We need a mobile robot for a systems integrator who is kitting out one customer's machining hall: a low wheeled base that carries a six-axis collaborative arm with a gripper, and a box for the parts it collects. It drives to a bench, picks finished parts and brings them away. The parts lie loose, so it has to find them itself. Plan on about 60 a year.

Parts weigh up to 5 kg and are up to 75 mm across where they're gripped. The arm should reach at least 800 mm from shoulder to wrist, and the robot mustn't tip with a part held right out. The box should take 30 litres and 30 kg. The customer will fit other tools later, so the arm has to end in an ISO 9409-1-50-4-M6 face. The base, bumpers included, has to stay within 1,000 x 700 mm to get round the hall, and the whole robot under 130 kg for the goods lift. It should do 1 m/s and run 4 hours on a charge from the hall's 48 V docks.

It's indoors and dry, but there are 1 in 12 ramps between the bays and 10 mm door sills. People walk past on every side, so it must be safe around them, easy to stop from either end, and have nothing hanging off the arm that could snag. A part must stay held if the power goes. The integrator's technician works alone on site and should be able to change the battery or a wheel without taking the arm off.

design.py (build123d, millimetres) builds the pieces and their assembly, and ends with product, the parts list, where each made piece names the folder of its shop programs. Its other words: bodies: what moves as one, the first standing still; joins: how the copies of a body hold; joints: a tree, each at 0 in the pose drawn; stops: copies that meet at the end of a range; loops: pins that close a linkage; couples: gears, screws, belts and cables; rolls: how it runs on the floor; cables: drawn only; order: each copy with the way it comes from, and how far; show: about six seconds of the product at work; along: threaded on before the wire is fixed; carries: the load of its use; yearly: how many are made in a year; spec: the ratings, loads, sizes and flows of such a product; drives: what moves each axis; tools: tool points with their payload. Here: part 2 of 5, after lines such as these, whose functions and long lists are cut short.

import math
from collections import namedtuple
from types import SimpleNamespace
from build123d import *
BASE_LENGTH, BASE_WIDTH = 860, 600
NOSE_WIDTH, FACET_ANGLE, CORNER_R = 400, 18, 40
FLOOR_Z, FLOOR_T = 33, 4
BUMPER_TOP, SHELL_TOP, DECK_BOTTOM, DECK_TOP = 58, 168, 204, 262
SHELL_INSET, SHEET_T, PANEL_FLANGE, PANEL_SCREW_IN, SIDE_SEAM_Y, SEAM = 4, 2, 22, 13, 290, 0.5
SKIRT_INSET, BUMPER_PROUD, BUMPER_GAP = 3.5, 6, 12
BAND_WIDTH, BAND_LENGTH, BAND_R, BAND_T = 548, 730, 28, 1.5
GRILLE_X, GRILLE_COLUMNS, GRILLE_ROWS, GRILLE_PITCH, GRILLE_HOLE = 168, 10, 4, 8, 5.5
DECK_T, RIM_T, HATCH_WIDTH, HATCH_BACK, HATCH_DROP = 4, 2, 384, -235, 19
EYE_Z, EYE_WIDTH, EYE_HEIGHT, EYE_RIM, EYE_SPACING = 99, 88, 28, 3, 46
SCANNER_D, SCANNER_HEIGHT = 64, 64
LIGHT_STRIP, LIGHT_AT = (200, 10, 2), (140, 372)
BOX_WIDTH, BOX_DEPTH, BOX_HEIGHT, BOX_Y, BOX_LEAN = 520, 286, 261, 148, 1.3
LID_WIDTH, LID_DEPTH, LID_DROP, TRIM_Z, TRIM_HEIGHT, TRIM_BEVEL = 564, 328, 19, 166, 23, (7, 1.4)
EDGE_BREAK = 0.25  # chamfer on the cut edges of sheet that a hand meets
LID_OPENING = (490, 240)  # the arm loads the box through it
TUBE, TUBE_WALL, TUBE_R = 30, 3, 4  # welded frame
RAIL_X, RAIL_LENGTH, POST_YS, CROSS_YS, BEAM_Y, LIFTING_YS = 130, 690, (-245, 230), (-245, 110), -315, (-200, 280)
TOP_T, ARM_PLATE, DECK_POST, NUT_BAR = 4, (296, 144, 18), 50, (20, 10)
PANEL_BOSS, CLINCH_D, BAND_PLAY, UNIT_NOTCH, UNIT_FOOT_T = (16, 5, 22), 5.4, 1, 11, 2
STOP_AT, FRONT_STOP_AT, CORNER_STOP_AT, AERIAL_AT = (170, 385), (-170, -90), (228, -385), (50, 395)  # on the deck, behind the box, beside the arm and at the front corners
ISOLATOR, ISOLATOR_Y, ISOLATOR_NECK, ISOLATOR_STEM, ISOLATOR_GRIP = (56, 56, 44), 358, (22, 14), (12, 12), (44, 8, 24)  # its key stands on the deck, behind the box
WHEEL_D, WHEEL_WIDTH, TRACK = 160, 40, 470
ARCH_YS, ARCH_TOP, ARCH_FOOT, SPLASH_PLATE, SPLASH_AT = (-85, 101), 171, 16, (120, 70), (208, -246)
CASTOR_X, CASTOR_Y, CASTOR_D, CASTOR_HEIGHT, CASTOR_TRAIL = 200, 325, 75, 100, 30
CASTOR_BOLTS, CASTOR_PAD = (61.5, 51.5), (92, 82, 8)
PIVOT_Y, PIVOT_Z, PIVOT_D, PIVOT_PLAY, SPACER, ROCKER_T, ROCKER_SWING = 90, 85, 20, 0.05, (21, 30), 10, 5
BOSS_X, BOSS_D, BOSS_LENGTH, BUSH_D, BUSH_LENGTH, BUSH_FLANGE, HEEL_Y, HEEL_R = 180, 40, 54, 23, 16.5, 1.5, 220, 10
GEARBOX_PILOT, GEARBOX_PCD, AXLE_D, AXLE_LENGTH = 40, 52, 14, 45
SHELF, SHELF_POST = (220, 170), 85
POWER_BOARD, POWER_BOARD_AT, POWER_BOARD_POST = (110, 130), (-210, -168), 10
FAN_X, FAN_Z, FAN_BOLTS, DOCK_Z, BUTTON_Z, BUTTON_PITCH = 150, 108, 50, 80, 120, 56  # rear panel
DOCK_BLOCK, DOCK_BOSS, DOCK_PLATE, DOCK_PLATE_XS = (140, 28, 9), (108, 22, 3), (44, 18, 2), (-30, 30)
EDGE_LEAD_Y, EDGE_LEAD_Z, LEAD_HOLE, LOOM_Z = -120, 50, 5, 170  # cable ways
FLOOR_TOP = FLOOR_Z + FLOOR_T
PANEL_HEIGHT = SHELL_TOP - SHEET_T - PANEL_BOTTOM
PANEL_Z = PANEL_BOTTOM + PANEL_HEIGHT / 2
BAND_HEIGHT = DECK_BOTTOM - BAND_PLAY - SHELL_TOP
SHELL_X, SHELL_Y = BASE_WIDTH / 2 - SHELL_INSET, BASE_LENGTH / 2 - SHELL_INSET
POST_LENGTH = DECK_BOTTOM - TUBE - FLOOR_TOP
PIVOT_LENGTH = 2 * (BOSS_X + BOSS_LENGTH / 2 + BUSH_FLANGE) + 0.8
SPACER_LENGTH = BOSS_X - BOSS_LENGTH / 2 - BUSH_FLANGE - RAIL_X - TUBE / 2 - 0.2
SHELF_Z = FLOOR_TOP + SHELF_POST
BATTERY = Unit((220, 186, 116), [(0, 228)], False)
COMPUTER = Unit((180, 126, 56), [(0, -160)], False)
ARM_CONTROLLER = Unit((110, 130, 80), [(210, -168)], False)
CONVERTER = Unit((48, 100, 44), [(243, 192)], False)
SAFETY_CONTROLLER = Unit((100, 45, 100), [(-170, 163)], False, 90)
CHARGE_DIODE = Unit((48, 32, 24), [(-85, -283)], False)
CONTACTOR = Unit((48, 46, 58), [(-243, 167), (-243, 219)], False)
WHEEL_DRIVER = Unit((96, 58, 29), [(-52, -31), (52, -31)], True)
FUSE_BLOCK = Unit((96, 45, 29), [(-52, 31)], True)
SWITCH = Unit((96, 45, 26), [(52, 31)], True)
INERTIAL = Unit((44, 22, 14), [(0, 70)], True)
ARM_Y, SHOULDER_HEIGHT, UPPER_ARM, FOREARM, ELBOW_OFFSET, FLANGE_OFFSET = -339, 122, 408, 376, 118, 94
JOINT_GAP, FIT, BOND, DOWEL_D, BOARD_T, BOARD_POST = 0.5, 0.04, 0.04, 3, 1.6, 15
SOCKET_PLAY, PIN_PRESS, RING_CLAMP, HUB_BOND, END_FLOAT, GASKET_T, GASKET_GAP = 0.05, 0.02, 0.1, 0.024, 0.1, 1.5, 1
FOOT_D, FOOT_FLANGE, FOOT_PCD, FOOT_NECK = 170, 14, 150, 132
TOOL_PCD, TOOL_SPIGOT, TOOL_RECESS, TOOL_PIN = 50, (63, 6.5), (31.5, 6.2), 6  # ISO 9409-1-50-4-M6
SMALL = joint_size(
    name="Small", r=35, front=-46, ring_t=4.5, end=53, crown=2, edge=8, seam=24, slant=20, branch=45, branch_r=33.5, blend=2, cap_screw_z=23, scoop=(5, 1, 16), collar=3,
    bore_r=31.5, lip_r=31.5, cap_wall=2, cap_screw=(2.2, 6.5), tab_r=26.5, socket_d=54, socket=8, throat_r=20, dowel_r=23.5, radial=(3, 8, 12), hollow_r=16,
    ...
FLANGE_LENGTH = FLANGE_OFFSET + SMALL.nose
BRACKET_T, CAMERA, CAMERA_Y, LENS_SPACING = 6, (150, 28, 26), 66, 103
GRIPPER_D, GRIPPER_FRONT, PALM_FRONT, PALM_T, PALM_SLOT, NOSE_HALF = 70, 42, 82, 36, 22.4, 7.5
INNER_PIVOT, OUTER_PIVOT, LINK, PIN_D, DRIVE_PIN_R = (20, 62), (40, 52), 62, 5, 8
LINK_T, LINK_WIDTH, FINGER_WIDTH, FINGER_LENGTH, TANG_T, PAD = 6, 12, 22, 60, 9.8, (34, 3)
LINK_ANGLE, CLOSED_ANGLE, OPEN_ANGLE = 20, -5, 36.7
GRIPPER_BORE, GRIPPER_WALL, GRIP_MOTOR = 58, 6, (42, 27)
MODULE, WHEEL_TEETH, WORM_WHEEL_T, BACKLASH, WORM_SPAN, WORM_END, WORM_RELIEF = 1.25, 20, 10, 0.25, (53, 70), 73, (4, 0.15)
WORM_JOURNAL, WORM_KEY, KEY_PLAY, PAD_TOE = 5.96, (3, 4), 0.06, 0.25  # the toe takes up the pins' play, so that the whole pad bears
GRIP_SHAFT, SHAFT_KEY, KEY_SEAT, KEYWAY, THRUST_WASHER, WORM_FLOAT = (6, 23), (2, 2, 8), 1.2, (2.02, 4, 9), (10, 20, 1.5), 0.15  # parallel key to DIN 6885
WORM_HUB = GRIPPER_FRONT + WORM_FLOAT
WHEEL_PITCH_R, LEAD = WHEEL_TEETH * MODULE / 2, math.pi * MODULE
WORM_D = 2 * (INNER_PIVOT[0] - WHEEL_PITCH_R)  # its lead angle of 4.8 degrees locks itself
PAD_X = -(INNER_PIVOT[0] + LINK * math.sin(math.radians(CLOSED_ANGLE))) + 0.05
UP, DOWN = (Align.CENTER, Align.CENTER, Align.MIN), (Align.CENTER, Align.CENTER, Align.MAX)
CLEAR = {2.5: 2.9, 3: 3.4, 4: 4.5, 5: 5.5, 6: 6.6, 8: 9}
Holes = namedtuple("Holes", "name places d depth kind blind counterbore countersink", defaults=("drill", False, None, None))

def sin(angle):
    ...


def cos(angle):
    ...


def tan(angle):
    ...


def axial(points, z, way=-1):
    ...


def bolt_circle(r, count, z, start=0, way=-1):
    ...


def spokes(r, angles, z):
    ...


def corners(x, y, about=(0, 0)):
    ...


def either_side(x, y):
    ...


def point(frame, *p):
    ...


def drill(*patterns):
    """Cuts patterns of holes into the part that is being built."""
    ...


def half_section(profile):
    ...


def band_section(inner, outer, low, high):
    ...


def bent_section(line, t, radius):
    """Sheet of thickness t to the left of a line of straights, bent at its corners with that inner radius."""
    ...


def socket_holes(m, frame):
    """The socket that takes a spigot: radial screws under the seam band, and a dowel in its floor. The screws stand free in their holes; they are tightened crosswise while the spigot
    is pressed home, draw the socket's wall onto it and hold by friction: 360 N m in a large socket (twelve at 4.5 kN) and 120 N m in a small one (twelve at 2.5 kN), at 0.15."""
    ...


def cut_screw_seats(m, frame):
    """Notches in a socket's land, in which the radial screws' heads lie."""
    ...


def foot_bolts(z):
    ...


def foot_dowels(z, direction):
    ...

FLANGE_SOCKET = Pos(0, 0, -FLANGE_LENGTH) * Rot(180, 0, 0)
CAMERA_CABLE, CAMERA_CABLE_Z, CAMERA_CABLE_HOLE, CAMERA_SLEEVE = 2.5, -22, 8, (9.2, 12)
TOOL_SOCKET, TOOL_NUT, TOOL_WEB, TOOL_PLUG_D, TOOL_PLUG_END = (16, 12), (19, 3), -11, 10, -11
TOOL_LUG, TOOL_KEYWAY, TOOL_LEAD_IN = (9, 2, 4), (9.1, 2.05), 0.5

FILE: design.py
def tool_flange_profile():
    m, back, bore = SMALL, -FLANGE_LENGTH, TOOL_SOCKET[0] / 2 + 0.05
    return [(m.socket_d / 2, back, 0.3), (m.land_r, back, 0.3), (m.land_r, back + m.socket), (m.r - 1, back + m.socket), (m.r - 1, -TOOL_SPIGOT[1], 1), (TOOL_SPIGOT[0] / 2 - 0.01, -TOOL_SPIGOT[1]),
            (TOOL_SPIGOT[0] / 2 - 0.01, 0, 1), (TOOL_RECESS[0] / 2, 0, 1), (TOOL_RECESS[0] / 2, -TOOL_RECESS[1]), (bore, -TOOL_RECESS[1], 0.3),
            (bore, TOOL_WEB), (m.throat_r, TOOL_WEB), (m.throat_r, back + m.socket), (m.socket_d / 2, back + m.socket)]


def tool_screws(z):
    return bolt_circle(TOOL_PCD / 2, 4, z, 45)


def tool_flange_holes():
    return [Holes("tool screws", tool_screws(0), 6, 8, "tap", True), Holes("tool pin", axial([(0, TOOL_PCD / 2)], 0), TOOL_PIN, TOOL_RECESS[1], "ream", True),
            Holes("camera cable", spokes(SMALL.r - 1, [90], CAMERA_CABLE_Z), CAMERA_CABLE_HOLE, SMALL.r - SMALL.throat_r), *socket_holes(SMALL, FLANGE_SOCKET)]


def make_tool_flange():
    """Its face is to ISO 9409-1-50-4-M6. A keyway clocks the tool socket within 0.4 degrees, and takes its nut's torque."""
    with BuildPart() as flange:
        revolve(half_section(tool_flange_profile()), Axis.Z)
        cut_screw_seats(SMALL, FLANGE_SOCKET)
        with Locations((0, 0, TOOL_WEB)):
            Box(*TOOL_KEYWAY, -TOOL_WEB, align=(Align.MIN, Align.CENTER, Align.MIN), mode=Mode.SUBTRACT)
        drill(*tool_flange_holes())
    return flange.part


def tool_plug_section(play=0):
    """Round, with a flat for a key."""
    with BuildSketch(mode=Mode.PRIVATE) as section:
        Circle(TOOL_PLUG_D / 2 + play)
        with Locations((0, TOOL_PLUG_D / 2 + play)):
            Rectangle(TOOL_PLUG_D, 2, mode=Mode.SUBTRACT)
    return section.sketch


def make_tool_socket():
    """In the middle of the tool flange: 48 V and CAN for the tool"""
    (d, length), floor, mouth = TOOL_SOCKET, -TOOL_RECESS[1], tool_plug_section(0.15)
    with BuildPart() as socket:
        revolve(half_section([(0, floor - length), (d / 2, floor - length, 0.5), (d / 2, floor), (d / 2 + 1.5, floor), (d / 2 + 1.5, floor + 1), (0, floor + 1)]), Axis.Z)
        with Locations((0, 0, floor)):
            Box(*TOOL_LUG, align=(Align.MIN, Align.CENTER, Align.MAX))
        extrude(mouth, TOOL_PLUG_END - 0.5, (0, 0, 1), mode=Mode.SUBTRACT)
        chamfer(socket.faces().sort_by(Axis.Z)[-1].inner_wires()[0].edges(), TOOL_LEAD_IN)
    return socket.part


# ================================================================ Gripper and wrist camera
BRACKET_SPIGOT, BODY_PCD, PALM_BOLTS, GRIPPER_DOWEL, BODY_DOWEL, BODY_DOWEL_PROUD = 3, 64, (21, 14.6), 8, 14, 9
COVER_ROOM, COVER_WALL, COVER_EARS, COVER_SCREW_AT = (10.4, 71.2, 26.5), 2, (31, 9), (11.5, 50)  # over the camera's cable


def body_screws(z):
    return axial(corners(BODY_PCD / 2 * cos(62), BODY_PCD / 2 * sin(62)), z)


def body_dowels(z, direction):
    return bolt_circle(BODY_PCD / 2, 2, z, 0, direction)


def palm_dowels(z, direction):
    return bolt_circle(PALM_BOLTS[1], 2, z, 90, direction)


def camera_screws(z, direction):
    return axial([(-22.5, CAMERA_Y), (22.5, CAMERA_Y)], z, direction)


def cover_screws(z, direction):
    return axial(either_side(*COVER_SCREW_AT), z, direction)


def bracket_outline():
    with BuildSketch(mode=Mode.PRIVATE) as outline:
        Circle(GRIPPER_D / 2 + 1)
        with BuildLine():
            RadiusArc((24, 24), (36, 54), 26)
            Polyline((36, 54), (36, CAMERA_Y + 8), (-36, CAMERA_Y + 8), (-36, 54))
            RadiusArc((-36, 54), (-24, 24), 26)
            Line((-24, 24), (24, 24))
        make_face()
        fillet(outline.vertices().filter_by_position(Axis.Y, 20, 35), 6)
        fillet(outline.vertices().group_by(Axis.Y)[-1], 6)
    return outline.sketch


def bracket_holes():
    return [Holes("tool screws", tool_screws(BRACKET_T), CLEAR[6], BRACKET_T, countersink=13.5), Holes("tool pin", axial([(0, TOOL_PCD / 2)], BRACKET_T), TOOL_PIN - PIN_PRESS, BRACKET_T, "ream"),
            Holes("gripper screws", body_screws(BRACKET_T), 3, BRACKET_T, "tap"), Holes("camera screws", camera_screws(BRACKET_T, -1), CLEAR[4], BRACKET_T),
            Holes("body dowels", body_dowels(BRACKET_T, -1), DOWEL_D - PIN_PRESS, BRACKET_T, "ream"),
            Holes("gripper plug", axial([(0, 0)], BRACKET_T), TOOL_PLUG_D + 2, BRACKET_T + BRACKET_SPIGOT), Holes("camera cable", axial([(0, CAMERA_Y)], BRACKET_T), CAMERA_CABLE_HOLE, BRACKET_T),
            Holes("cable cover screws", cover_screws(BRACKET_T, -1), 3, BRACKET_T, "tap")]


def make_camera_bracket():
    """Adapter between tool flange and gripper; its neck carries the camera."""
    outline = bracket_outline()
    with BuildPart() as bracket:
        extrude(outline, BRACKET_T, (0, 0, 1))
        Cylinder((TOOL_RECESS[0] - FIT) / 2, BRACKET_SPIGOT, align=DOWN)
        drill(*bracket_holes())
    return bracket.part


def cable_cover_holes():
    return [Holes("cable cover screws", cover_screws(-COVER_WALL, 1), CLEAR[3], COVER_WALL)]


def make_cable_cover():
    """Encloses the camera's cable between tool flange and bracket. It is open toward both, so that it slides on over the cable."""
    (width, end, deep), start = COVER_ROOM, SMALL.r - 5
    with BuildPart() as cover:
        with Locations((0, start, 0)):
            Box(width + 2 * COVER_WALL, end + COVER_WALL - start, deep + COVER_WALL, align=(Align.CENTER, Align.MIN, Align.MAX))
        fillet([*cover.edges().filter_by(Axis.Z).group_by(Axis.Y)[-1], *cover.edges().group_by(Axis.Z)[0]], COVER_WALL)
        with Locations((0, COVER_SCREW_AT[1], 0)):
            Box(*COVER_EARS, COVER_WALL, align=DOWN)
        Box(width, end, deep, align=(Align.CENTER, Align.MIN, Align.MAX), mode=Mode.SUBTRACT)
        Cylinder(SMALL.r - 1 + JOINT_GAP, 3 * deep, mode=Mode.SUBTRACT)
        drill(*cable_cover_holes())
    return cover.part


def gripper_body_profile():
    inside, recess, floor = GRIPPER_FRONT - GRIPPER_WALL, THRUST_WASHER[1] / 2 + 0.1, GRIPPER_FRONT - THRUST_WASHER[2]
    return [(GRIPPER_BORE / 2, BRACKET_T, 0.3), (GRIPPER_D / 2, BRACKET_T, 0.4), (GRIPPER_D / 2, GRIPPER_FRONT, 0.6), (recess, GRIPPER_FRONT, 0.3), (recess, floor), (8, floor, 0.3), (8, inside, 0.3),
            (GRIPPER_BORE / 2, inside)]


def palm_screws(z):
    return axial(corners(*PALM_BOLTS), z, 1)


def grip_motor_screws(z):
    return bolt_circle(15, 4, z, 45)


def gripper_body_holes():
    return [Holes("gripper screws", body_screws(GRIPPER_FRONT), CLEAR[3], GRIPPER_FRONT - BRACKET_T), Holes("palm screws", [(p, -d) for p, d in palm_screws(GRIPPER_FRONT)], CLEAR[3], GRIPPER_WALL),
            Holes("motor screws", grip_motor_screws(GRIPPER_FRONT), CLEAR[3], GRIPPER_WALL, counterbore=(6, 3.2)), Holes("palm dowels", palm_dowels(GRIPPER_FRONT, -1), DOWEL_D + 0.02, GRIPPER_WALL, "ream"),
            Holes("body dowels", body_dowels(BRACKET_T, 1), DOWEL_D + 0.02, BODY_DOWEL_PROUD + 0.5, "ream", True, countersink=DOWEL_D + 1)]


def make_gripper_body():
    with BuildPart() as body:
        revolve(half_section(gripper_body_profile()), Axis.Z)
        drill(*gripper_body_holes())
    return body.part


def palm_outline():
    """In x and z of the tool."""
    half = [(33, GRIPPER_FRONT), (OUTER_PIVOT[0] + 7, OUTER_PIVOT[1] - 6), (OUTER_PIVOT[0] + 7, OUTER_PIVOT[1] + 7), (12, PALM_FRONT)]
    with BuildSketch(mode=Mode.PRIVATE) as outline:
        Polygon(*half, *[(-x, z) for x, z in half[::-1]], align=None)
        fillet(outline.vertices().filter_by_position(Axis.Y, GRIPPER_FRONT + 1, PALM_FRONT + 1), 6)
    return outline.sketch


def palm_holes():
    pivots = [(Vector(side * x, -PALM_T / 2, z), Vector(0, 1, 0)) for side in (1, -1) for x, z in (INNER_PIVOT, OUTER_PIVOT)]
    return [Holes("pivots", pivots, PIN_D - PIN_PRESS, PALM_T, "ream"), Holes("palm screws", palm_screws(GRIPPER_FRONT), 3, 7, "tap", True),
            Holes("palm dowels", palm_dowels(GRIPPER_FRONT, 1), DOWEL_D - PIN_PRESS, GRIPPER_DOWEL / 2 + 0.5, "ream", True),
            Holes("worm bush", axial([(0, 0)], GRIPPER_FRONT, 1), 8, PALM_FRONT - GRIPPER_FRONT, "ream", counterbore=(20, WORM_END + 1 - GRIPPER_FRONT))]


def make_palm():
    """Two cheeks on a web, which is bored for the worm."""
    outline = palm_outline()
    with BuildPart() as palm:
        extrude(Plane.XZ * outline, PALM_T / 2, both=True)
        with Locations(*[(side * (NOSE_HALF + 25), 0, GRIPPER_FRONT) for side in (-1, 1)]):
            Box(50, PALM_SLOT, PALM_FRONT - GRIPPER_FRONT, align=UP, mode=Mode.SUBTRACT)
        drill(*palm_holes())
    return palm.part


def inner_link_holes():
    return [Holes("pivots", axial([(0, 0), (0, LINK)], LINK_T), PIN_D + 0.05, LINK_T, "ream"), Holes("drive pin", axial([(0, DRIVE_PIN_R)], LINK_T), DOWEL_D - PIN_PRESS, LINK_T, "ream")]


def inner_link_outline():
    with BuildSketch(mode=Mode.PRIVATE) as outline:
        with Locations((0, LINK / 2)):
            SlotCenterToCenter(LINK, LINK_WIDTH, rotation=90)
    return outline.sketch


def make_inner_link():
    outline = inner_link_outline()
    with BuildPart() as link:
        extrude(outline, LINK_T)
        drill(*inner_link_holes())
    return link.part


FORK_DEPTH = 17


def outer_link_outline():
    with BuildSketch(mode=Mode.PRIVATE) as outline:
        with BuildLine() as spine:
            FilletPolyline((0, 0), (9, 24), (0, LINK), radius=16)
        SlotArc(spine.wire(), LINK_WIDTH)
    return outline.sketch


def outer_link_holes():
    return [Holes("pivots", axial([(0, 0), (0, LINK)], FINGER_WIDTH / 2), PIN_D + 0.05, FINGER_WIDTH, "ream")]


def make_outer_link():
    """Elbowed to clear the worm wheel, and forked for the finger."""
    outline = outer_link_outline()
    with BuildPart() as link:
        extrude(outline, FINGER_WIDTH / 2, both=True)
        with Locations((0, LINK, 0)):
            Box(40, 2 * FORK_DEPTH, WORM_WHEEL_T, mode=Mode.SUBTRACT)
        drill(*outer_link_holes())
    return link.part


FINGER_HEEL = (OUTER_PIVOT[0] - INNER_PIVOT[0], OUTER_PIVOT[1] - INNER_PIVOT[1])
TANG_END = 12


def finger_outline():
    face, (x, y) = PAD_X + PAD[1], FINGER_HEEL
    with BuildSketch(mode=Mode.PRIVATE) as outline:
        Polygon((-6.5, -5), (x + 2, y - 8.5), (x + 9, y + 1), (5, 20), (face + 6, FINGER_LENGTH), (face - tan(PAD_TOE), FINGER_LENGTH),
                (face + (FINGER_LENGTH - 21) * tan(PAD_TOE), 20), (-6.5, 12), align=None)
        fillet(outline.vertices().filter_by_position(Axis.Y, -20, 21), 6)
        fillet(outline.vertices().group_by(Axis.Y)[-1], 1)
    return outline.sketch


def finger_holes():
    return [Holes("pins", axial([(0, 0), FINGER_HEEL], TANG_T / 2), PIN_D - PIN_PRESS, TANG_T, "ream")]


def make_finger():
    outline = finger_outline()
    with BuildPart() as finger:
        extrude(outline, FINGER_WIDTH / 2, both=True)
        with Locations(*[(10, TANG_END - 20, side * (TANG_T / 2 + 5)) for side in (-1, 1)]):
            Box(60, 40, 10, mode=Mode.SUBTRACT)
        drill(*finger_holes())
    return finger.part


def make_finger_pad():
    with BuildPart() as pad:
        with BuildSketch():
            RectangleRounded(FINGER_WIDTH, PAD[0], 2)
        extrude(amount=PAD[1])
    return pad.part


def worm_profile():
    tip, root, (start, end) = WORM_D / 2 + MODULE, WORM_D / 2 - 1.25 * MODULE - WORM_RELIEF[1], WORM_SPAN
    relief = start - WORM_RELIEF[0]
    return [(0, WORM_HUB), (tip, WORM_HUB, 0.3), (tip, relief), (root, relief), (root, start), (tip, start), (tip, end), (root, end), (root, WORM_END), (WORM_JOURNAL / 2, WORM_END), (WORM_JOURNAL / 2, PALM_FRONT - 0.5, 0.4), (0, PALM_FRONT - 0.5)]


def worm_groove():
    """Half width at the root and at the tip, and the root's radius, of the thread's groove."""
    root = WORM_D / 2 - 1.25 * MODULE
    return LEAD / 4 - 1.25 * MODULE * tan(20), LEAD / 4 + MODULE * tan(20), root


def worm_holes():
    return [Holes("motor shaft", axial([(0, 0)], WORM_HUB, 1), GRIP_SHAFT[0], KEYWAY[2] + 1, "ream", True, countersink=GRIP_SHAFT[0] + 0.6),
            Holes("keyway's run-out", spokes(worm_groove()[2] - WORM_RELIEF[1], [0], WORM_SPAN[0] - WORM_RELIEF[0] / 2), 3, 3.4),
            Holes("release key", axial([(0, 0)], PALM_FRONT - 0.5), WORM_KEY[0], WORM_KEY[1] + 1, blind=True)]


def make_worm():
    """One right-hand start; a groove lies toward +x at the height of the wheels' axes. A hexagon key in its nose opens the fingers without power.
    It slides on the motor's keyed shaft and floats 0.2 mm between its bush and a thrust washer, so that no thrust reaches the motor; the stall's 1.9 N m puts 110 MPa on the key."""
    narrow, wide, root = worm_groove()
    tip = WORM_D / 2 + MODULE + 0.2
    wide += 0.2 * tan(20)
    groove = Solid.sweep(half_section([(root, -narrow), (tip, -wide), (tip, wide), (root, narrow)]), Wire([Edge.make_helix(LEAD, LEAD, WORM_D / 2)]), is_frenet=True)
    with BuildPart() as worm:
        revolve(half_section(worm_profile()), Axis.Z)
        for turn in range(-3, 3):
            add(Pos(0, 0, INNER_PIVOT[1] + turn * LEAD) * groove, mode=Mode.SUBTRACT)
        drill(*worm_holes())
        with Locations((0, 0, WORM_HUB)):
            Box(KEYWAY[1], KEYWAY[0], KEYWAY[2], align=(Align.MIN, Align.CENTER, Align.MIN), mode=Mode.SUBTRACT)
        with BuildSketch(Plane.XY.offset(PALM_FRONT - 0.5)):
            RegularPolygon((WORM_KEY[0] + KEY_PLAY) / 2, 6, major_radius=False)
        extrude(amount=-WORM_KEY[1], mode=Mode.SUBTRACT)
    return worm.part


HOB_OVERSIZE, HOB_ANGLE = 6, 6  # the wheel's teeth are drawn as arcs of a cutter a little larger than the worm
WHEEL_TURNS = (0, 180 + 180 / WHEEL_TEETH)  # the right wheel meets the worm with a tooth, the left one with a gap


def worm_wheel_holes():
    places = [(DRIVE_PIN_R * cos(90 - LINK_ANGLE - turn), DRIVE_PIN_R * sin(90 - LINK_ANGLE - turn)) for turn in WHEEL_TURNS]
    return [Holes("pivot", axial([(0, 0)], WORM_WHEEL_T / 2), PIN_D + 0.05, WORM_WHEEL_T, "ream"), Holes("drive pin", axial(places, WORM_WHEEL_T / 2), DOWEL_D - PIN_PRESS, WORM_WHEEL_T, "ream")]


def make_worm_wheel():
    """Throated, so that its teeth wrap the worm and bear along a line; one of its two pin holes suits each side of the worm."""
    centre, throat, root = INNER_PIVOT[0], WHEEL_PITCH_R + MODULE, WHEEL_PITCH_R - 1.25 * MODULE
    base, pressure = WHEEL_PITCH_R * cos(20), math.radians(20)
    involute = lambda a: math.tan(a) - a
    gap = lambda r: math.degrees((LEAD / 2 + BACKLASH) / (2 * WHEEL_PITCH_R) - involute(pressure) + involute(math.acos(min(base / r, 1))))
    flank = lambda r, side: (r * cos(gap(r)), side * r * sin(gap(r)))
    with BuildSketch(mode=Mode.PRIVATE) as space:
        with BuildLine():
            for side in (-1, 1):
                ThreePointArc(flank(root, side), flank(WHEEL_PITCH_R, side), flank(throat + 0.6, side))
            Line(flank(root, -1), flank(root, 1))
            Line(flank(throat + 0.6, -1), flank(throat + 0.6, 1))
        make_face()
    hob = Axis((centre + HOB_OVERSIZE, 0, 0), (0, 1, 0))
    cutter = Rot(-HOB_ANGLE, 0, 0) * Solid.revolve(space.sketch.face().rotate(hob, -50), 100, hob)
    with BuildPart() as wheel:
        with BuildSketch(Plane.XZ):
            Rectangle(throat + MODULE / 4, WORM_WHEEL_T, align=(Align.MIN, Align.CENTER))
            with Locations((centre, 0)):
                Circle(centre - throat, mode=Mode.SUBTRACT)
        revolve(axis=Axis.Z)
        with PolarLocations(0, WHEEL_TEETH, 180 / WHEEL_TEETH):
            add(cutter, mode=Mode.SUBTRACT)
        drill(*worm_wheel_holes())
    return wheel.part


def grip_motor_holes():
    return [Holes("screws", grip_motor_screws(GRIPPER_FRONT - GRIPPER_WALL), 3, 6, "tap")]


def make_grip_motor():
    """The plug on its back goes through the bracket into the tool socket as the gripper is put on; the dowels are 3 mm in by then, and guide it."""
    face, plug = GRIPPER_FRONT - GRIPPER_WALL, tool_plug_section()
    with BuildPart() as motor:
        revolve(half_section([(0, face - GRIP_MOTOR[1]), (GRIP_MOTOR[0] / 2 - 1.5, face - GRIP_MOTOR[1], 1), (GRIP_MOTOR[0] / 2 - 1.5, face - 14), (GRIP_MOTOR[0] / 2, face - 14), (GRIP_MOTOR[0] / 2, face, 0.5),
                              (7.98, face), (7.98, face + 3, 0.3), (3.05, face + 3), (3.05, face - 4.85), (6.05, face - 4.85), (6.05, face - 8), (0, face - 8)]), Axis.Z)
        extrude(Pos(0, 0, TOOL_PLUG_END) * plug, face - GRIP_MOTOR[1] - TOOL_PLUG_END, (0, 0, 1))
        chamfer(motor.edges().group_by(Axis.Z)[0], TOOL_LEAD_IN)
        drill(*grip_motor_holes())
    return motor.part


SHAFT_KEY_AT = Pos(GRIP_SHAFT[0] / 2 - KEY_SEAT + SHAFT_KEY[0] / 2, 0, WORM_HUB + 0.3 + SHAFT_KEY[2] / 2)


def make_grip_motor_shaft():
    with BuildPart() as shaft:
        with Locations((0, 0, GRIPPER_FRONT - GRIPPER_WALL - 7.9)):
            Cylinder(GRIP_SHAFT[0] / 2 - 0.01, GRIP_SHAFT[1], align=UP)
            Cylinder(6, 3, align=UP)
        chamfer(shaft.edges().group_by(Axis.Z)[-1], 0.3)
        with Locations(SHAFT_KEY_AT):
            Box(*SHAFT_KEY, mode=Mode.SUBTRACT)
    return shaft.part


def wrist_camera_holes():
    return [Holes("screws", camera_screws(BRACKET_T, 1), 4, 7, "tap")]


def make_wrist_camera():
    with BuildPart() as camera:
        with BuildSketch(Plane.XY.offset(BRACKET_T)):
            with Locations((0, CAMERA_Y)):
                SlotOverall(*CAMERA[:2])
        extrude(amount=CAMERA[2])
        fillet(camera.edges().group_by(Axis.Z)[-1], 3)
        with Locations(*[(side * LENS_SPACING / 2, CAMERA_Y, BRACKET_T + CAMERA[2]) for side in (-1, 1)]):
            Cone(6, 7.5, 1.5, align=DOWN, mode=Mode.SUBTRACT)
        with Locations(*[(side * (CAMERA[0] / 2 + 8.5), CAMERA_Y + y, BRACKET_T + 12) for side in (-1, 1) for y in (-3, 1.5, 6)]):
            Box(24, 1.4, 14, mode=Mode.SUBTRACT)
        drill(*wrist_camera_holes())
    return camera.part


def make_lens(d, t):
    with BuildPart() as lens:
        Cylinder(d / 2, t, align=UP)
    return lens.part


# ================================================================ Base: frame and running gear
def plan_corner(inset):
    """The front right of the base's outline at that inset: where the facet begins, and where it meets the side."""
    x, y = BASE_WIDTH / 2 - inset, BASE_LENGTH / 2 - inset
    kink = NOSE_WIDTH / 2 - inset * tan(FACET_ANGLE / 2)
    return (kink, -y), (x, -y + (x - kink) * tan(FACET_ANGLE))


def plan(inset, kink_r=0):
    (a, b), (c, d) = plan_corner(inset)
    with BuildSketch(mode=Mode.PRIVATE) as outline:
        Polygon((a, b), (c, d), (c, -d), (a, -b), (-a, -b), (-c, -d), (-c, d), (-a, b), align=None)
        if kink_r:
            fillet([v for v in outline.vertices() if abs(v.X) < a + 1], kink_r)
        fillet([v for v in outline.vertices() if abs(v.X) > c - 1], CORNER_R - inset)
    return outline.sketch


def hoop(inset, t, end_y, kink_r):
    """The front half of the outline as a strip, inward from that inset."""
    (a, b), (c, d) = plan_corner(inset)
    r = CORNER_R - inset - t
    return bent_section([(-c, end_y), (-c, d), (-a, b), (a, b), (c, d), (c, end_y)], t, [r, kink_r, kink_r, r])


def make_tube(length, *holes):
    with BuildPart() as tube:
        with BuildSketch():
            RectangleRounded(TUBE, TUBE, TUBE_R)
            RectangleRounded(TUBE - 2 * TUBE_WALL, TUBE - 2 * TUBE_WALL, TUBE_R - TUBE_WALL, mode=Mode.SUBTRACT)
        extrude(amount=length / 2, both=True)
        drill(*holes)
    return tube.part


ARM_SCREW_YS, TOP_SCREW_YS = (-333, -301, -269), (-100, 60, 320)


def on_rail(ys, height):
    return [(Vector(0, height, -y), Vector(0, -1, 0)) for y in ys]


def rail_holes():
    return [Holes("top plate screws", on_rail(ARM_SCREW_YS + TOP_SCREW_YS, TUBE / 2), CLEAR[6], TUBE_WALL + 0.5), Holes("lifting eyes", on_rail(LIFTING_YS, TUBE / 2), CLEAR[8], TUBE_WALL + 0.5)]


def nut_bar_holes():
    top = NUT_BAR[1] / 2
    return [Holes("top plate screws", on_rail(ARM_SCREW_YS + TOP_SCREW_YS, top), 6, NUT_BAR[1], "tap"), Holes("lifting eyes", on_rail(LIFTING_YS, top), 8, NUT_BAR[1], "tap")]


def pivot_post_holes():
    return [Holes("cross shaft", [(Vector(TUBE / 2, 0, PIVOT_Z - FLOOR_TOP - POST_LENGTH / 2), Vector(-1, 0, 0))], PIVOT_D, TUBE, "ream")]


def make_rail():
    return make_tube(RAIL_LENGTH, *rail_holes())


def make_nut_bar():
    """Slides into a rail, is tacked at both its ends, and takes the screws of arm plate and top plate, and eyes for lifting the robot."""
    with BuildPart() as bar:
        Box(*NUT_BAR, RAIL_LENGTH)
        drill(*nut_bar_holes())
    return bar.part


def make_panel_boss():
    """Lifts a panel over the skirt, so that it slides out sideways."""
    d, wall, length = PANEL_BOSS
    return make_sleeve(d - 2 * wall, d, length)


def make_pivot_post():
    return make_tube(POST_LENGTH, *pivot_post_holes())


def castor_bolts(z, direction):
    return axial(corners(CASTOR_BOLTS[1] / 2, CASTOR_BOLTS[0] / 2), z, direction)


def castor_pad_holes():
    return [Holes("castor bolts", castor_bolts(0, 1), 8, CASTOR_PAD[2], "tap")]


def make_castor_pad():
    with BuildPart() as pad:
        with BuildSketch():
            RectangleRounded(CASTOR_PAD[1], CASTOR_PAD[0], 6)
        extrude(amount=CASTOR_PAD[2])
        drill(*castor_pad_holes())
    return pad.part


def facet_frame():
    """On the front right facet's outer face, at its start: x along it, y inward."""
    return Pos(*plan_corner(SHELL_INSET)[0]) * Rot(0, 0, FACET_ANGLE)


TAB, TAB_START = 56, 9
END_PANEL_WIDTH, SIDE_PANEL_WIDTH = 2 * plan_corner(SHELL_INSET)[0][0] - SEAM, 2 * SIDE_SEAM_Y - SEAM
END_SCREW_X, SIDE_SCREW_Y = 130, 190


def corner_screws():
    facet = point(facet_frame(), TAB_START + TAB / 2, PANEL_SCREW_IN, 0)
    return [(facet.X, facet.Y), (SHELL_X - PANEL_SCREW_IN, -SIDE_SEAM_Y - TAB / 2)]


def panel_screws():
    return [p for x, y in [*corner_screws(), (END_SCREW_X, SHELL_Y - PANEL_SCREW_IN), (SHELL_X - PANEL_SCREW_IN, SIDE_SCREW_Y)] for p in corners(abs(x), abs(y))]


def unit_feet(unit):
    """Where a bought box has its screws, about its middle."""
    inset = 10 if unit.shelf else UNIT_NOTCH / 2
    x, y = unit.size[0] / 2 - inset, unit.size[1] / 2 - inset
    return corners(x, y) if unit is BATTERY else [(-x, -y), (x, y)]


def unit_frames(unit):
    return [Pos(x, y, SHELF_Z + SHEET_T if unit.shelf else FLOOR_TOP) * Rot(0, 0, unit.turn) for x, y in unit.places]


def unit_screws(units):
    return [tuple(point(frame, x, y, 0))[:2] for unit in units for frame in unit_frames(unit) for x, y in unit_feet(unit)]


FLOOR_UNITS, SHELF_UNITS = (BATTERY, COMPUTER, ARM_CONTROLLER, CONVERTER, SAFETY_CONTROLLER, CHARGE_DIODE, CONTACTOR), (WHEEL_DRIVER, FUSE_BLOCK, SWITCH, INERTIAL)
ARCH_SCREW_YS = (ARCH_YS[0] - ARCH_FOOT + 5.5, ARCH_YS[1] + ARCH_FOOT - 5.5)
FLOOR_SCREWS = unit_screws(FLOOR_UNITS) + [(side * TRACK / 2, y) for side in (1, -1) for y in ARCH_SCREW_YS]
SCANNER_Y, BRACKET_BACK = BAND_LENGTH / 2, 345
CAMERA_BODY = (100, 22, 28)
CAMERA_BACK = -SHELL_Y + SHEET_T + CAMERA_BODY[1] + 2
SHELF_POSTS = corners(SHELF[0] / 2 - 10, SHELF[1] / 2 - 12)
POWER_POSTS = corners(POWER_BOARD[0] / 2 - 6, POWER_BOARD[1] / 2 - 6, POWER_BOARD_AT)
SCANNER_FEET = corners(22, BRACKET_BACK + 17)
CAMERA_FEET = [(side * 30, CAMERA_BACK + 12) for side in (-1, 1)]
BRACKET_SCREWS = SCANNER_FEET + CAMERA_FEET


def floor_holes():
    return [Holes("screws from below", axial(panel_screws() + BRACKET_SCREWS, FLOOR_T), CLEAR[4], FLOOR_T), Holes("shelf posts and boxes", axial(SHELF_POSTS + FLOOR_SCREWS, FLOOR_T), 4, FLOOR_T, "tap"),
            Holes("board posts", axial(POWER_POSTS, FLOOR_T), 3, FLOOR_T, "tap")]


def make_floor_plate():
    """The wheels' slots are wide enough to draw a wheel off its axle; the rear castors' holes are long, for the rockers' swing."""
    outline, swivel = plan(SKIRT_INSET, 2 * SHEET_T), CASTOR_TRAIL + CASTOR_D / 2 + 4
    with BuildPart() as plate:
        extrude(outline, FLOOR_T, (0, 0, 1))
        with BuildSketch():
            with Locations(*either_side(CASTOR_X, -CASTOR_Y)):
                Circle(swivel)
            with Locations(*either_side(CASTOR_X, CASTOR_Y)):
                SlotCenterToCenter(7, 2 * swivel, rotation=90)
            with Locations(*[(side * (TRACK + HUB_LENGTH) / 2, 0) for side in (-1, 1)]):
                RectangleRounded(WHEEL_WIDTH + HUB_LENGTH + 8, WHEEL_D + 6, 8)
        extrude(amount=FLOOR_T, mode=Mode.SUBTRACT)
        drill(*floor_holes())
    return plate.part

def make_wheel_arch():
    """Keeps what the tyre throws from the electrics; the rear leg stands behind the cross shaft's end."""
    front, rear = ARCH_YS
    top = ARCH_TOP - FLOOR_TOP
    section = Plane.YZ * bent_section([(front - ARCH_FOOT, 0), (front, 0), (front, top), (rear, top), (rear, 0), (rear + ARCH_FOOT, 0)], SHEET_T, SHEET_T)
    with BuildPart() as arch:
        extrude(section, WHEEL_WIDTH / 2 + 4, both=True)
        drill(*arch_holes())
    return arch.part


def arch_holes():
    return [Holes("screws", axial([(0, y) for y in ARCH_SCREW_YS], SHEET_T), CLEAR[4], SHEET_T)]


def make_splash_plate():
    """Stands between a front castor and the electrics."""
    with BuildPart() as plate:
        with BuildSketch() as outline:
            Rectangle(*SPLASH_PLATE, align=(Align.CENTER, Align.MIN))
            fillet(outline.vertices().group_by(Axis.Y)[-1], 8)
        extrude(amount=SHEET_T)
    return plate.part


def make_skirt_band():
    section = hoop(SKIRT_INSET - SHEET_T, SHEET_T, 0, 2 * SHEET_T)
    with BuildPart() as band:
        extrude(section, BUMPER_TOP - FLOOR_Z, (0, 0, 1))
        drill(Holes("safety edge lead", [(Vector(BASE_WIDTH / 2, EDGE_LEAD_Y, EDGE_LEAD_Z - FLOOR_Z), Vector(-1, 0, 0))], LEAD_HOLE, 2 * SHEET_T))
    return band.part


def make_safety_edge():
    """Two-lipped switching edge, bent to the skirt."""
    back, tall = SKIRT_INSET - SHEET_T, BUMPER_TOP - FLOOR_Z
    web, lip = (hoop(-proud, back + proud, -BUMPER_GAP / 2, 2 * SHEET_T + SHEET_T) for proud in (BUMPER_PROUD - 4, BUMPER_PROUD))
    with BuildPart() as edge:
        extrude(web, tall, (0, 0, 1))
        for low in (0, tall - 10):
            extrude(Pos(0, 0, low) * lip, 10, (0, 0, 1))
    return edge.part


BOX_SCREWS, HATCH_SCREWS = corners(220, 100, (0, BOX_Y)), [p for y in (-66, -17, 17, 84) for p in either_side(170, ARM_Y + y)]
DECK_SCREWS = [(side * x, y) for x, y in ((255, -320), (255, -110), (255, 335), (110, 405)) for side in (-1, 1)]
ARM_SCREWS, TOP_SCREWS, LIFTING_EYES = ([(side * RAIL_X, y) for y in ys for side in (-1, 1)] for ys in (ARM_SCREW_YS, TOP_SCREW_YS, LIFTING_YS))
DECK_POSTS = DECK_SCREWS + HATCH_SCREWS + BOX_SCREWS
ARM_CABLE_HOLE = 60
ISOLATOR_FEET = corners((ISOLATOR[0] - UNIT_NOTCH) / 2, (ISOLATOR[1] - UNIT_NOTCH) / 2)[1:3]
ISOLATOR_SCREWS = [(x, ISOLATOR_Y + y) for x, y in ISOLATOR_FEET]


def top_plate_holes():
    return [Holes("frame screws", axial(ARM_SCREWS + TOP_SCREWS, TOP_T), CLEAR[6], TOP_T), Holes("deck posts and isolator", axial(DECK_POSTS + ISOLATOR_SCREWS, TOP_T), 4, TOP_T, "tap"),
            Holes("lifting eyes, and a driver's way to the ledge screws", axial(LIFTING_EYES + panel_screws(), TOP_T), CLEAR[8], TOP_T)]


def make_top_plate():
    """Carries the deck's rims; battery, shelf and computer lift out through its middle windows."""
    outline, window = plan(RIM_T, 4 * RIM_T), 2 * RAIL_X - TUBE - 2
    with BuildPart() as plate:
        with BuildSketch():
            add(outline)
            with Locations((0, -66)):
                RectangleRounded(window, 320, 8, mode=Mode.SUBTRACT)
            with Locations(*BATTERY.places):
                RectangleRounded(window, BATTERY.size[1] + 10, 8, mode=Mode.SUBTRACT)
            for y, length in ((-172, 124), (-40, 100), (163, 110)):
                with Locations(*either_side(191, y)):
                    RectangleRounded(88, length, 15, mode=Mode.SUBTRACT)
            with Locations((0, ARM_Y + 14)):
                Circle(ARM_CABLE_HOLE / 2, mode=Mode.SUBTRACT)
        extrude(amount=TOP_T)
        drill(*top_plate_holes())
    return plate.part


def arm_plate_outline():
    with BuildSketch(mode=Mode.PRIVATE) as outline:
        with Locations((0, 9)):
            RectangleRounded(*ARM_PLATE[:2], 6)
    return outline.sketch


def arm_plate_holes():
    t = ARM_PLATE[2]
    return [Holes("frame screws", axial([(x, y - ARM_Y) for x, y in ARM_SCREWS], t), CLEAR[6], t), Holes("foot bolts", foot_bolts(t), 8, t, "tap"), Holes("foot dowels", foot_dowels(t, -1), 6 - PIN_PRESS, t, "ream"),
            Holes("cables", axial([(0, 8)], t), ARM_CABLE_HOLE, t)]


def make_arm_plate():
    outline = arm_plate_outline()
    with BuildPart() as plate:
        extrude(outline, ARM_PLATE[2], (0, 0, 1))
        drill(*arm_plate_holes())
    return plate.part


def gearbox_screws(z, direction):
    return [(p + Vector(0, WHEEL_D / 2), d) for p, d in bolt_circle(GEARBOX_PCD / 2, 4, z, 45, direction)]


def rocker_holes():
    return [Holes("gearbox screws", gearbox_screws(ROCKER_T / 2, -1), CLEAR[5], ROCKER_T)]


def make_rocker():
    """In y and z of the base. The lobe round the gearbox and the heel meet the floor plate at the ends of its swing, which lets the wheel
    down 18 mm under the line of the castors; the foot of a 1 in 12 ramp takes 13.5."""
    pad, room = CASTOR_HEIGHT + CASTOR_PAD[2], PIVOT_Z - FLOOR_TOP
    lobe_r = room - PIVOT_Y * sin(ROCKER_SWING) - (PIVOT_Z - WHEEL_D / 2) * cos(ROCKER_SWING)
    heel_z = PIVOT_Z - (room - HEEL_R - (HEEL_Y - PIVOT_Y) * sin(ROCKER_SWING)) / cos(ROCKER_SWING)
    with BuildPart() as rocker:
        with BuildSketch(Plane.XY.offset(-ROCKER_T / 2)) as outline:
            Polygon((0, 52), (PIVOT_Y, 56), (HEEL_Y - HEEL_R, heel_z + 10), (HEEL_Y - HEEL_R, heel_z), (HEEL_Y + HEEL_R, heel_z), (HEEL_Y + 22, pad), (CASTOR_Y + 38, pad), (CASTOR_Y + 38, pad + 14),
                    (HEEL_Y, pad + 32), (0, pad - 4), align=None)
            fillet(outline.vertices().filter_by_position(Axis.Y, pad + 1, pad + 40), 10)
            with Locations((0, WHEEL_D / 2)):
                Circle(lobe_r)
                Circle(GEARBOX_PILOT / 2 + 0.1, mode=Mode.SUBTRACT)
            with Locations((HEEL_Y, heel_z)):
                Circle(HEEL_R)
            with Locations((PIVOT_Y, PIVOT_Z)):
                Circle(BOSS_D / 2 + 0.1, mode=Mode.SUBTRACT)
            with Locations((HEEL_Y - 40, PIVOT_Z + 14)):
                SlotOverall(80, 32, 10, mode=Mode.SUBTRACT)
        extrude(amount=ROCKER_T)
        drill(*rocker_holes())
    return rocker.part


def rocker_boss_profile():
    half = BOSS_LENGTH / 2
    return [(BUSH_D / 2, -half, 0.5), (BOSS_D / 2, -half, 0.5), (BOSS_D / 2, half, 0.5), (BUSH_D / 2, half, 0.5)]


def make_rocker_boss():
    with BuildPart() as boss:
        revolve(half_section(rocker_boss_profile()), Axis.Z)
    return boss.part


def cross_shaft_holes():
    return [Holes("end screws", axial([(0, 0)], PIVOT_LENGTH / 2) + axial([(0, 0)], -PIVOT_LENGTH / 2, 1), 8, 18, "tap", True)]


def make_cross_shaft():
    with BuildPart() as shaft:
        Cylinder((PIVOT_D - PIVOT_PLAY) / 2, PIVOT_LENGTH)
        drill(*cross_shaft_holes())
    return shaft.part


def make_sleeve(bore, outside, length):
    with BuildPart() as sleeve:
        revolve(band_section(bore / 2, outside / 2, 0, length), Axis.Z)
    return sleeve.part


def make_pivot_spacer():
    return make_sleeve(*SPACER, SPACER_LENGTH)


def make_flanged_bush(bore, outside, flange, length, t):
    with BuildPart() as bush:
        revolve(half_section([(bore / 2, t), (flange / 2, t), (flange / 2, 0), (outside / 2, 0), (outside / 2, t - length, 0.3), (bore / 2, t - length)]), Axis.Z)
    return bush.part


MOTOR_PLUG = (-43, 0, -135)


def gear_motor_holes():
    return [Holes("screws", bolt_circle(GEARBOX_PCD / 2, 4, 0, 45), 5, 10, "tap")]


def make_wheel_motor():
    """Planetary gearbox, servo motor, brake and encoder; its flange is z = 0."""
    with BuildPart() as motor:
        Cylinder(31, 68, align=DOWN)
        Cylinder(GEARBOX_PILOT / 2, 6, align=UP)
        with BuildSketch(Plane.XY.offset(-68)) as case:
            Rectangle(60, 60)
            chamfer(case.vertices(), 8)
        extrude(amount=-82)
        with Locations((0, 0, -150)):
            Cylinder(27, 30, align=DOWN)
        with Locations(MOTOR_PLUG):
            Box(14, 22, 26, align=(Align.MIN, Align.CENTER, Align.CENTER))
        with Locations((0, 0, 6)):
            Cylinder(AXLE_D / 2 + 3.05, 26, align=DOWN, mode=Mode.SUBTRACT)
        drill(*gear_motor_holes())
    return motor.part


HUB_Z = TRACK / 2 - CASTOR_X + ROCKER_T / 2 - WHEEL_WIDTH / 2
HUB_LENGTH, AXLE_END = AXLE_LENGTH - HUB_Z, AXLE_LENGTH - 0.5
KEY = (5, 5, 20)  # parallel key to DIN 6885


def axle_holes():
    return [Holes("end screw", axial([(0, 0)], AXLE_END), 5, 13, "tap")]


def make_wheel_axle():
    with BuildPart() as axle:
        revolve(half_section([(0, -19.9), (AXLE_D / 2 + 3, -19.9), (AXLE_D / 2 + 3, HUB_Z), (AXLE_D / 2 - 0.01, HUB_Z), (AXLE_D / 2 - 0.01, AXLE_END, 0.5), (0, AXLE_END)]), Axis.Z)
        with Locations((0, AXLE_D / 2 - 0.5, HUB_Z + 12)):
            Box(*KEY, mode=Mode.SUBTRACT)
        drill(*axle_holes())
    return axle.part


def make_key(size):
    with BuildPart() as key:
        Box(*size)
    return key.part


def make_wheel_centre():
    rim, end = WHEEL_D / 2 - 10, HUB_Z + WHEEL_WIDTH
    with BuildPart() as centre:
        revolve(half_section([(AXLE_D / 2, HUB_Z, 0.5), (18, HUB_Z), (20, HUB_Z + 14), (rim - 7, HUB_Z + 14), (rim - 5, HUB_Z), (rim, HUB_Z), (rim, end), (rim - 5, end), (rim - 7, HUB_Z + 22),
                              (20, HUB_Z + 22), (18, AXLE_LENGTH), (AXLE_D / 2, AXLE_LENGTH)]), Axis.Z)
        with Locations((0, AXLE_D / 2, HUB_Z)):
            Box(KEY[0], 4.6, WHEEL_WIDTH, align=UP, mode=Mode.SUBTRACT)
        drill(Holes("web", bolt_circle(39, 6, end), 20, WHEEL_WIDTH))
    return centre.part


def make_tyre():
    with BuildPart() as tyre:
        revolve(half_section([(WHEEL_D / 2 - 10, HUB_Z), (WHEEL_D / 2, HUB_Z, 3), (WHEEL_D / 2, HUB_Z + WHEEL_WIDTH, 3), (WHEEL_D / 2 - 10, HUB_Z + WHEEL_WIDTH)]), Axis.Z)
    return tyre.part


CASTOR_AXLE = (0, CASTOR_TRAIL, CASTOR_D / 2 - CASTOR_HEIGHT)


def make_castor_plate():
    with BuildPart() as plate:
        with BuildSketch():
            RectangleRounded(67, 77, 6)
        extrude(amount=-2.5)
        Cylinder(25, 7, align=DOWN)
        Cylinder(6, 14.1, align=DOWN)
        with Locations((0, 0, -14.1)):
            Cylinder(10, 2.5, align=DOWN)
        drill(Holes("bolts", castor_bolts(0, -1), 8.2, 2.5))
    return plate.part


def make_castor_fork():
    _, y, z = CASTOR_AXLE
    with BuildPart() as fork:
        with BuildSketch(Plane.YZ) as side:
            Polygon((-20, -11.5), (25, -11.5), (y + 11, z - 10), (y - 8, z - 10), align=None)
            fillet(side.vertices().group_by(Axis.Y)[0], 8)
        extrude(amount=18, both=True)
        with Locations((0, 0, -14)):
            Box(32, 120, 80, align=DOWN, mode=Mode.SUBTRACT)
        with Locations((0, 0, -7.1)):
            Cylinder(25, 4.4, align=DOWN)
        Cylinder(6.05, 20, align=DOWN, mode=Mode.SUBTRACT)
        with Locations(Pos(CASTOR_AXLE) * Rot(0, 90, 0)):
            Cylinder(4, 36.6)
    return fork.part


def make_castor_wheel():
    r = CASTOR_D / 2
    with BuildPart() as wheel:
        revolve(half_section([(4.05, -15.8), (10, -15.8), (12, -5), (r - 11, -5), (r - 9, -12.5), (r, -12.5, 3), (r, 12.5, 3), (r - 9, 12.5), (r - 11, 5), (12, 5), (10, 15.8), (4.05, 15.8)]), Axis.Z)
    return wheel.part


# ================================================================ Base: shell, deck and box
def channel(length):
    """A panel's section with its flanges, along x: the outer face on y = 0, the flanges toward +y."""
    half = PANEL_HEIGHT / 2
    section = Plane.YZ * bent_section([(PANEL_FLANGE, half), (0, half), (0, -half), (PANEL_FLANGE, -half)], SHEET_T, SHEET_T)
    return Solid.extrude(Pos(-length / 2, 0, 0) * section, (length, 0, 0))


def flange_holes(points):
    return [Holes("clinch nuts", axial(points, PANEL_HEIGHT / 2) + axial(points, -PANEL_HEIGHT / 2, 1), CLINCH_D, SHEET_T)]


def panel_holes(spacing):
    return flange_holes([(-spacing, PANEL_SCREW_IN), (spacing, PANEL_SCREW_IN)])


def make_side_panel():
    with BuildPart() as panel:
        add(channel(SIDE_PANEL_WIDTH))
        drill(*panel_holes(SIDE_SCREW_Y))
    return panel.part


def make_front_panel():
    with BuildPart() as panel:
        add(channel(END_PANEL_WIDTH))
        with BuildSketch(Plane.XZ):
            with Locations((0, EYE_Z - PANEL_Z)):
                SlotOverall(EYE_WIDTH - 2 * EYE_RIM, EYE_HEIGHT - 2 * EYE_RIM)
        extrude(amount=-SHEET_T, mode=Mode.SUBTRACT)
        drill(*panel_holes(END_SCREW_X))
    return panel.part


FAN_SCREWS = [p for side in (-1, 1) for p in corners(FAN_BOLTS / 2, FAN_BOLTS / 2, (side * FAN_X, FAN_Z - PANEL_Z))[::3]]
DOCK_SCREWS = either_side(DOCK_BLOCK[0] / 2 - 7, DOCK_Z - PANEL_Z)
BUTTONS = [(k * BUTTON_PITCH, BUTTON_Z - PANEL_Z) for k in (0.5, -0.5, 1.5, -1.5)]  # power, reset, brake release and sounder


def make_rear_panel():
    """With fan slots, holes for the buttons and the sounder, and a window for the charging plates"""
    with BuildPart() as panel:
        add(channel(END_PANEL_WIDTH))
        with BuildSketch(Plane.XZ):
            for side in (-1, 1):
                for z, length in ((0, 54), (-8, 52), (8, 52), (-16, 44), (16, 44)):
                    with Locations((side * FAN_X, FAN_Z - PANEL_Z + z)):
                        SlotOverall(length, 5)
            with Locations((0, DOCK_Z - PANEL_Z)):
                RectangleRounded(DOCK_BOSS[0] + 1, DOCK_BOSS[1] + 1, 2.5)
            for d, points in ((19.2, BUTTONS), (CLEAR[4], FAN_SCREWS + DOCK_SCREWS)):
                with Locations(*points):
                    Circle(d / 2)
        extrude(amount=-SHEET_T, mode=Mode.SUBTRACT)
        drill(*panel_holes(END_SCREW_X))
    return panel.part


def corner_panel_holes():
    return flange_holes(corner_screws())


def make_corner_panel():
    """The front right one; turned over, it serves the other three corners."""
    start, corner = point(facet_frame(), 1, 0, 0), plan_corner(SHELL_INSET)[1]
    section = bent_section([(start.X, start.Y), corner, (SHELL_X, -SIDE_SEAM_Y)], SHEET_T, CORNER_R - SHELL_INSET - SHEET_T)
    legs = [facet_frame() * Pos(TAB_START + TAB / 2, 0, 0), Pos(SHELL_X, -SIDE_SEAM_Y - TAB / 2) * Rot(0, 0, 90)]
    with BuildPart() as panel:
        extrude(section, PANEL_HEIGHT / 2, both=True)
        with Locations(*[leg * Pos(0, 0, side * PANEL_HEIGHT / 2) for leg in legs for side in (-1, 1)]):
            Box(TAB + 2 * SHEET_T, 3 * SHEET_T, 4 * SHEET_T, mode=Mode.SUBTRACT)
        for leg in legs:
            add(leg * channel(TAB))
        drill(*corner_panel_holes())
    return panel.part


LIGHTS = [(LIGHT_AT[0], -LIGHT_AT[1]), *either_side(*LIGHT_AT)]
LIGHT_LEADS = [(x - math.copysign(LIGHT_STRIP[0] / 2 - 20, x), y) for x, y in LIGHTS]


def make_ledge():
    """The top of the shell, on which the slot's bands stand."""
    outline = plan(SHELL_INSET)
    with BuildPart() as ledge:
        extrude(outline, SHEET_T, (0, 0, 1))
        with BuildSketch():
            RectangleRounded(BAND_WIDTH - 24, BAND_LENGTH - 24, 16)
            with Locations((0, -SCANNER_Y), (0, SCANNER_Y)):
                Circle(SCANNER_D / 2 + 2)
        extrude(amount=SHEET_T, mode=Mode.SUBTRACT)
        drill(Holes("panel screws", axial(panel_screws(), SHEET_T), CLEAR[4], SHEET_T), Holes("light strip leads", axial(LIGHT_LEADS, SHEET_T), LEAD_HOLE, SHEET_T))
    return ledge.part


def make_slot_band():
    """A quarter of the recessed band, with its grille."""
    section = bent_section([(SCANNER_D / 2 + 3, -BAND_LENGTH / 2), (BAND_WIDTH / 2, -BAND_LENGTH / 2), (BAND_WIDTH / 2, 0)], BAND_T, BAND_R - BAND_T)
    with BuildPart() as band:
        extrude(section, BAND_HEIGHT / 2, both=True)
        with BuildSketch(Plane.XZ.offset(BAND_LENGTH / 2)):
            with Locations((GRILLE_X, 0)):
                with GridLocations(GRILLE_PITCH, GRILLE_PITCH, GRILLE_COLUMNS, GRILLE_ROWS):
                    Circle(GRILLE_HOLE / 2)
        extrude(amount=-BAND_T, mode=Mode.SUBTRACT)
    return band.part


def make_bezel():
    with BuildPart() as bezel:
        with BuildSketch():
            SlotOverall(EYE_WIDTH + 1, EYE_HEIGHT + 1)
            SlotOverall(EYE_WIDTH - 2 * EYE_RIM, EYE_HEIGHT - 2 * EYE_RIM, mode=Mode.SUBTRACT)
        extrude(amount=SHEET_T)
    return bezel.part


def make_deck_rim(notched, dressed=True):
    """Its upper and lower edges are broken with a hand bevelling tool before it is welded on."""
    section = hoop(0, RIM_T, 0, 4 * RIM_T)
    with BuildPart() as rim:
        extrude(section, DECK_TOP - DECK_BOTTOM, (0, 0, 1))
        if notched:
            with Locations((0, -BASE_LENGTH / 2, DECK_TOP - DECK_BOTTOM)):
                Box(HATCH_WIDTH + 2 * SEAM, 20, 2 * HATCH_DROP, mode=Mode.SUBTRACT)
        if dressed:
            chamfer([edge for face in rim.faces().filter_by(Axis.Z) for edge in face.edges() if abs(edge.length - RIM_T) > 0.01], EDGE_BREAK)
    return rim.part


def sunk_screws(points):
    return Holes("deck screws", axial(points, DECK_T), CLEAR[4], DECK_T, countersink=9)


def deck_holes():
    return [sunk_screws(DECK_SCREWS), Holes("box screws", axial(BOX_SCREWS, DECK_T), CLEAR[4], DECK_T), Holes("stop buttons", axial([*either_side(*STOP_AT), FRONT_STOP_AT, *either_side(*CORNER_STOP_AT)], DECK_T), 22.3, DECK_T),
            Holes("aerials", axial(either_side(*AERIAL_AT), DECK_T), 6.5, DECK_T), Holes("isolator", axial([(0, ISOLATOR_Y)], DECK_T), ISOLATOR_NECK[0] + 2, DECK_T)]


def make_deck():
    """Is screwed to its posts inside the rims, and lifts off with the arm in place."""
    outline = plan(RIM_T + SEAM, 4 * RIM_T)
    with BuildPart() as deck:
        extrude(outline, DECK_T, (0, 0, 1))
        with Locations((0, HATCH_BACK + SEAM, 0)):
            Box(HATCH_WIDTH + 2 * SEAM, 300, DECK_T, align=(Align.CENTER, Align.MAX, Align.MIN), mode=Mode.SUBTRACT)
        drill(*deck_holes())
    return deck.part


def hatch_holes(front):
    return [sunk_screws([(x, y) for x, y in HATCH_SCREWS if (y < ARM_Y) == front])]


def make_hatch():
    """Covers the arm's foot bolts, and folds down into the rim's notch. It ends at the foot's middle, so that it comes off with the arm in place."""
    section = Plane.YZ * bent_section([(ARM_Y - SEAM / 2, DECK_T), (-BASE_LENGTH / 2, DECK_T), (-BASE_LENGTH / 2, DECK_T - HATCH_DROP + SEAM)], DECK_T, DECK_T)
    with BuildPart() as hatch:
        extrude(section, HATCH_WIDTH / 2, both=True)
        drill(Holes("foot", axial([(0, ARM_Y)], DECK_T), FOOT_NECK + 2, DECK_T), *hatch_holes(True))
    return hatch.part


def make_rear_hatch():
    with BuildPart() as hatch:
        with Locations((0, HATCH_BACK)):
            Box(HATCH_WIDTH, HATCH_BACK - ARM_Y - SEAM / 2, DECK_T, align=(Align.CENTER, Align.MAX, Align.MIN))
        drill(Holes("foot", axial([(0, ARM_Y)], DECK_T), FOOT_NECK + 2, DECK_T), *hatch_holes(False))
    return hatch.part


def box_section():
    lean = BOX_HEIGHT * tan(BOX_LEAN)
    return [(-BOX_WIDTH / 2 - lean, BOX_HEIGHT), (-BOX_WIDTH / 2, 0), (BOX_WIDTH / 2, 0), (BOX_WIDTH / 2 + lean, BOX_HEIGHT)]


def box_side(turn):
    """On the foot of a wall's outer face: x along it, y up its slope, z outward."""
    return Rot(0, 0, turn) * Pos(0, -(BOX_WIDTH if turn % 180 else BOX_DEPTH) / 2, 0) * Rot(90 + BOX_LEAN, 0, 0)


def make_box_tray():
    """Floor and both ends of the box."""
    section = Plane.XZ * bent_section(box_section(), SHEET_T, SHEET_T)
    with BuildPart() as tray:
        extrude(section, BOX_DEPTH, both=True)
        for turn in (0, 180):
            split(bisect_by=Plane(box_side(turn) * Pos(0, 0, -SHEET_T)), keep=Keep.BOTTOM)
        drill(Holes("box screws", axial([(x, y - BOX_Y) for x, y in BOX_SCREWS], SHEET_T), CLEAR[4], SHEET_T))
    return tray.part


def make_box_wall():
    with BuildPart() as wall:
        with BuildSketch() as outline:
            Polygon(*box_section(), align=None)
            fillet(outline.vertices().group_by(Axis.Y)[0], 2 * SHEET_T)
        extrude(amount=-SHEET_T)
    return wall.part


def make_box_lid(dressed=True):
    """Folded down on four sides; the flanges close the corners, whose edges are broken with a file."""
    bend, low = 2 * SHEET_T + 2, SHEET_T - LID_DROP
    with BuildPart() as lid:
        for turn, span, length, closed in ((0, LID_DEPTH, LID_WIDTH, 0), (90, LID_WIDTH, LID_DEPTH, SHEET_T + 0.5)):
            section = Rot(0, 0, turn) * (Plane.YZ * bent_section([(span / 2, low), (span / 2, SHEET_T), (-span / 2, SHEET_T), (-span / 2, low)], SHEET_T, bend - SHEET_T))
            extrude(section, length / 2 - bend, both=True)
            with Locations(*[Rot(0, 0, turn) * Pos(0, side * (span - SHEET_T) / 2, low) for side in (-1, 1)]):
                Box(length - 2 * closed, SHEET_T, LID_DROP - bend, align=UP)
        with BuildSketch():
            RectangleRounded(*LID_OPENING, 20)
        extrude(amount=SHEET_T, mode=Mode.SUBTRACT)
        if dressed:
            outside = [face for axis in (Axis.X, Axis.Y) for k in (0, -1) for face in lid.faces().group_by(axis)[k]]
            chamfer([edge for face in outside for edge in face.edges() if SHEET_T + 0.01 < edge.length < LID_DROP], EDGE_BREAK)
            for turn, span, length in ((0, LID_DEPTH, LID_WIDTH), (90, LID_WIDTH, LID_DEPTH)):
                for x, y in corners(length / 2 - bend, span / 2 - bend):
                    edge = Face(Wire.make_polygon([(x, y, SHEET_T), (x - math.copysign(EDGE_BREAK, x), y, SHEET_T), (x, y, SHEET_T - EDGE_BREAK)]))
                    add(Rot(0, 0, turn) * Solid.revolve(edge, 90, Axis((0, y, SHEET_T - bend), (-y, 0, 0))), mode=Mode.SUBTRACT)
    return lid.part


def trim_section():
    """Up the wall from the strip's middle, and outward; its upper edge is bevelled."""
    half, (down, deep) = TRIM_HEIGHT / 2, TRIM_BEVEL
    return [(-half, 0), (half, 0), (half, SHEET_T - deep), (half - down, SHEET_T), (-half, SHEET_T)]


def trim_end(span):
    return span / 2 + TRIM_Z * sin(BOX_LEAN) - 0.05


def make_trim(span):
    """Mitred at the box's corners."""
    with BuildPart() as trim:
        with BuildSketch(Plane.YZ):
            Polygon(*trim_section(), align=None)
        extrude(amount=span, both=True)
        for side in (-1, 1):
            split(bisect_by=Plane((side * trim_end(span), 0, 0), z_dir=(side, -sin(BOX_LEAN), -cos(BOX_LEAN))), keep=Keep.BOTTOM)
    return trim.part


def make_long_trim():
    return make_trim(BOX_WIDTH)


def make_short_trim():
    return make_trim(BOX_DEPTH)


# ================================================================ Base: electrics
def scanner_screws(z, direction):
    return axial([(-20, -SCANNER_Y - 17), (20, -SCANNER_Y - 17)], z, direction)
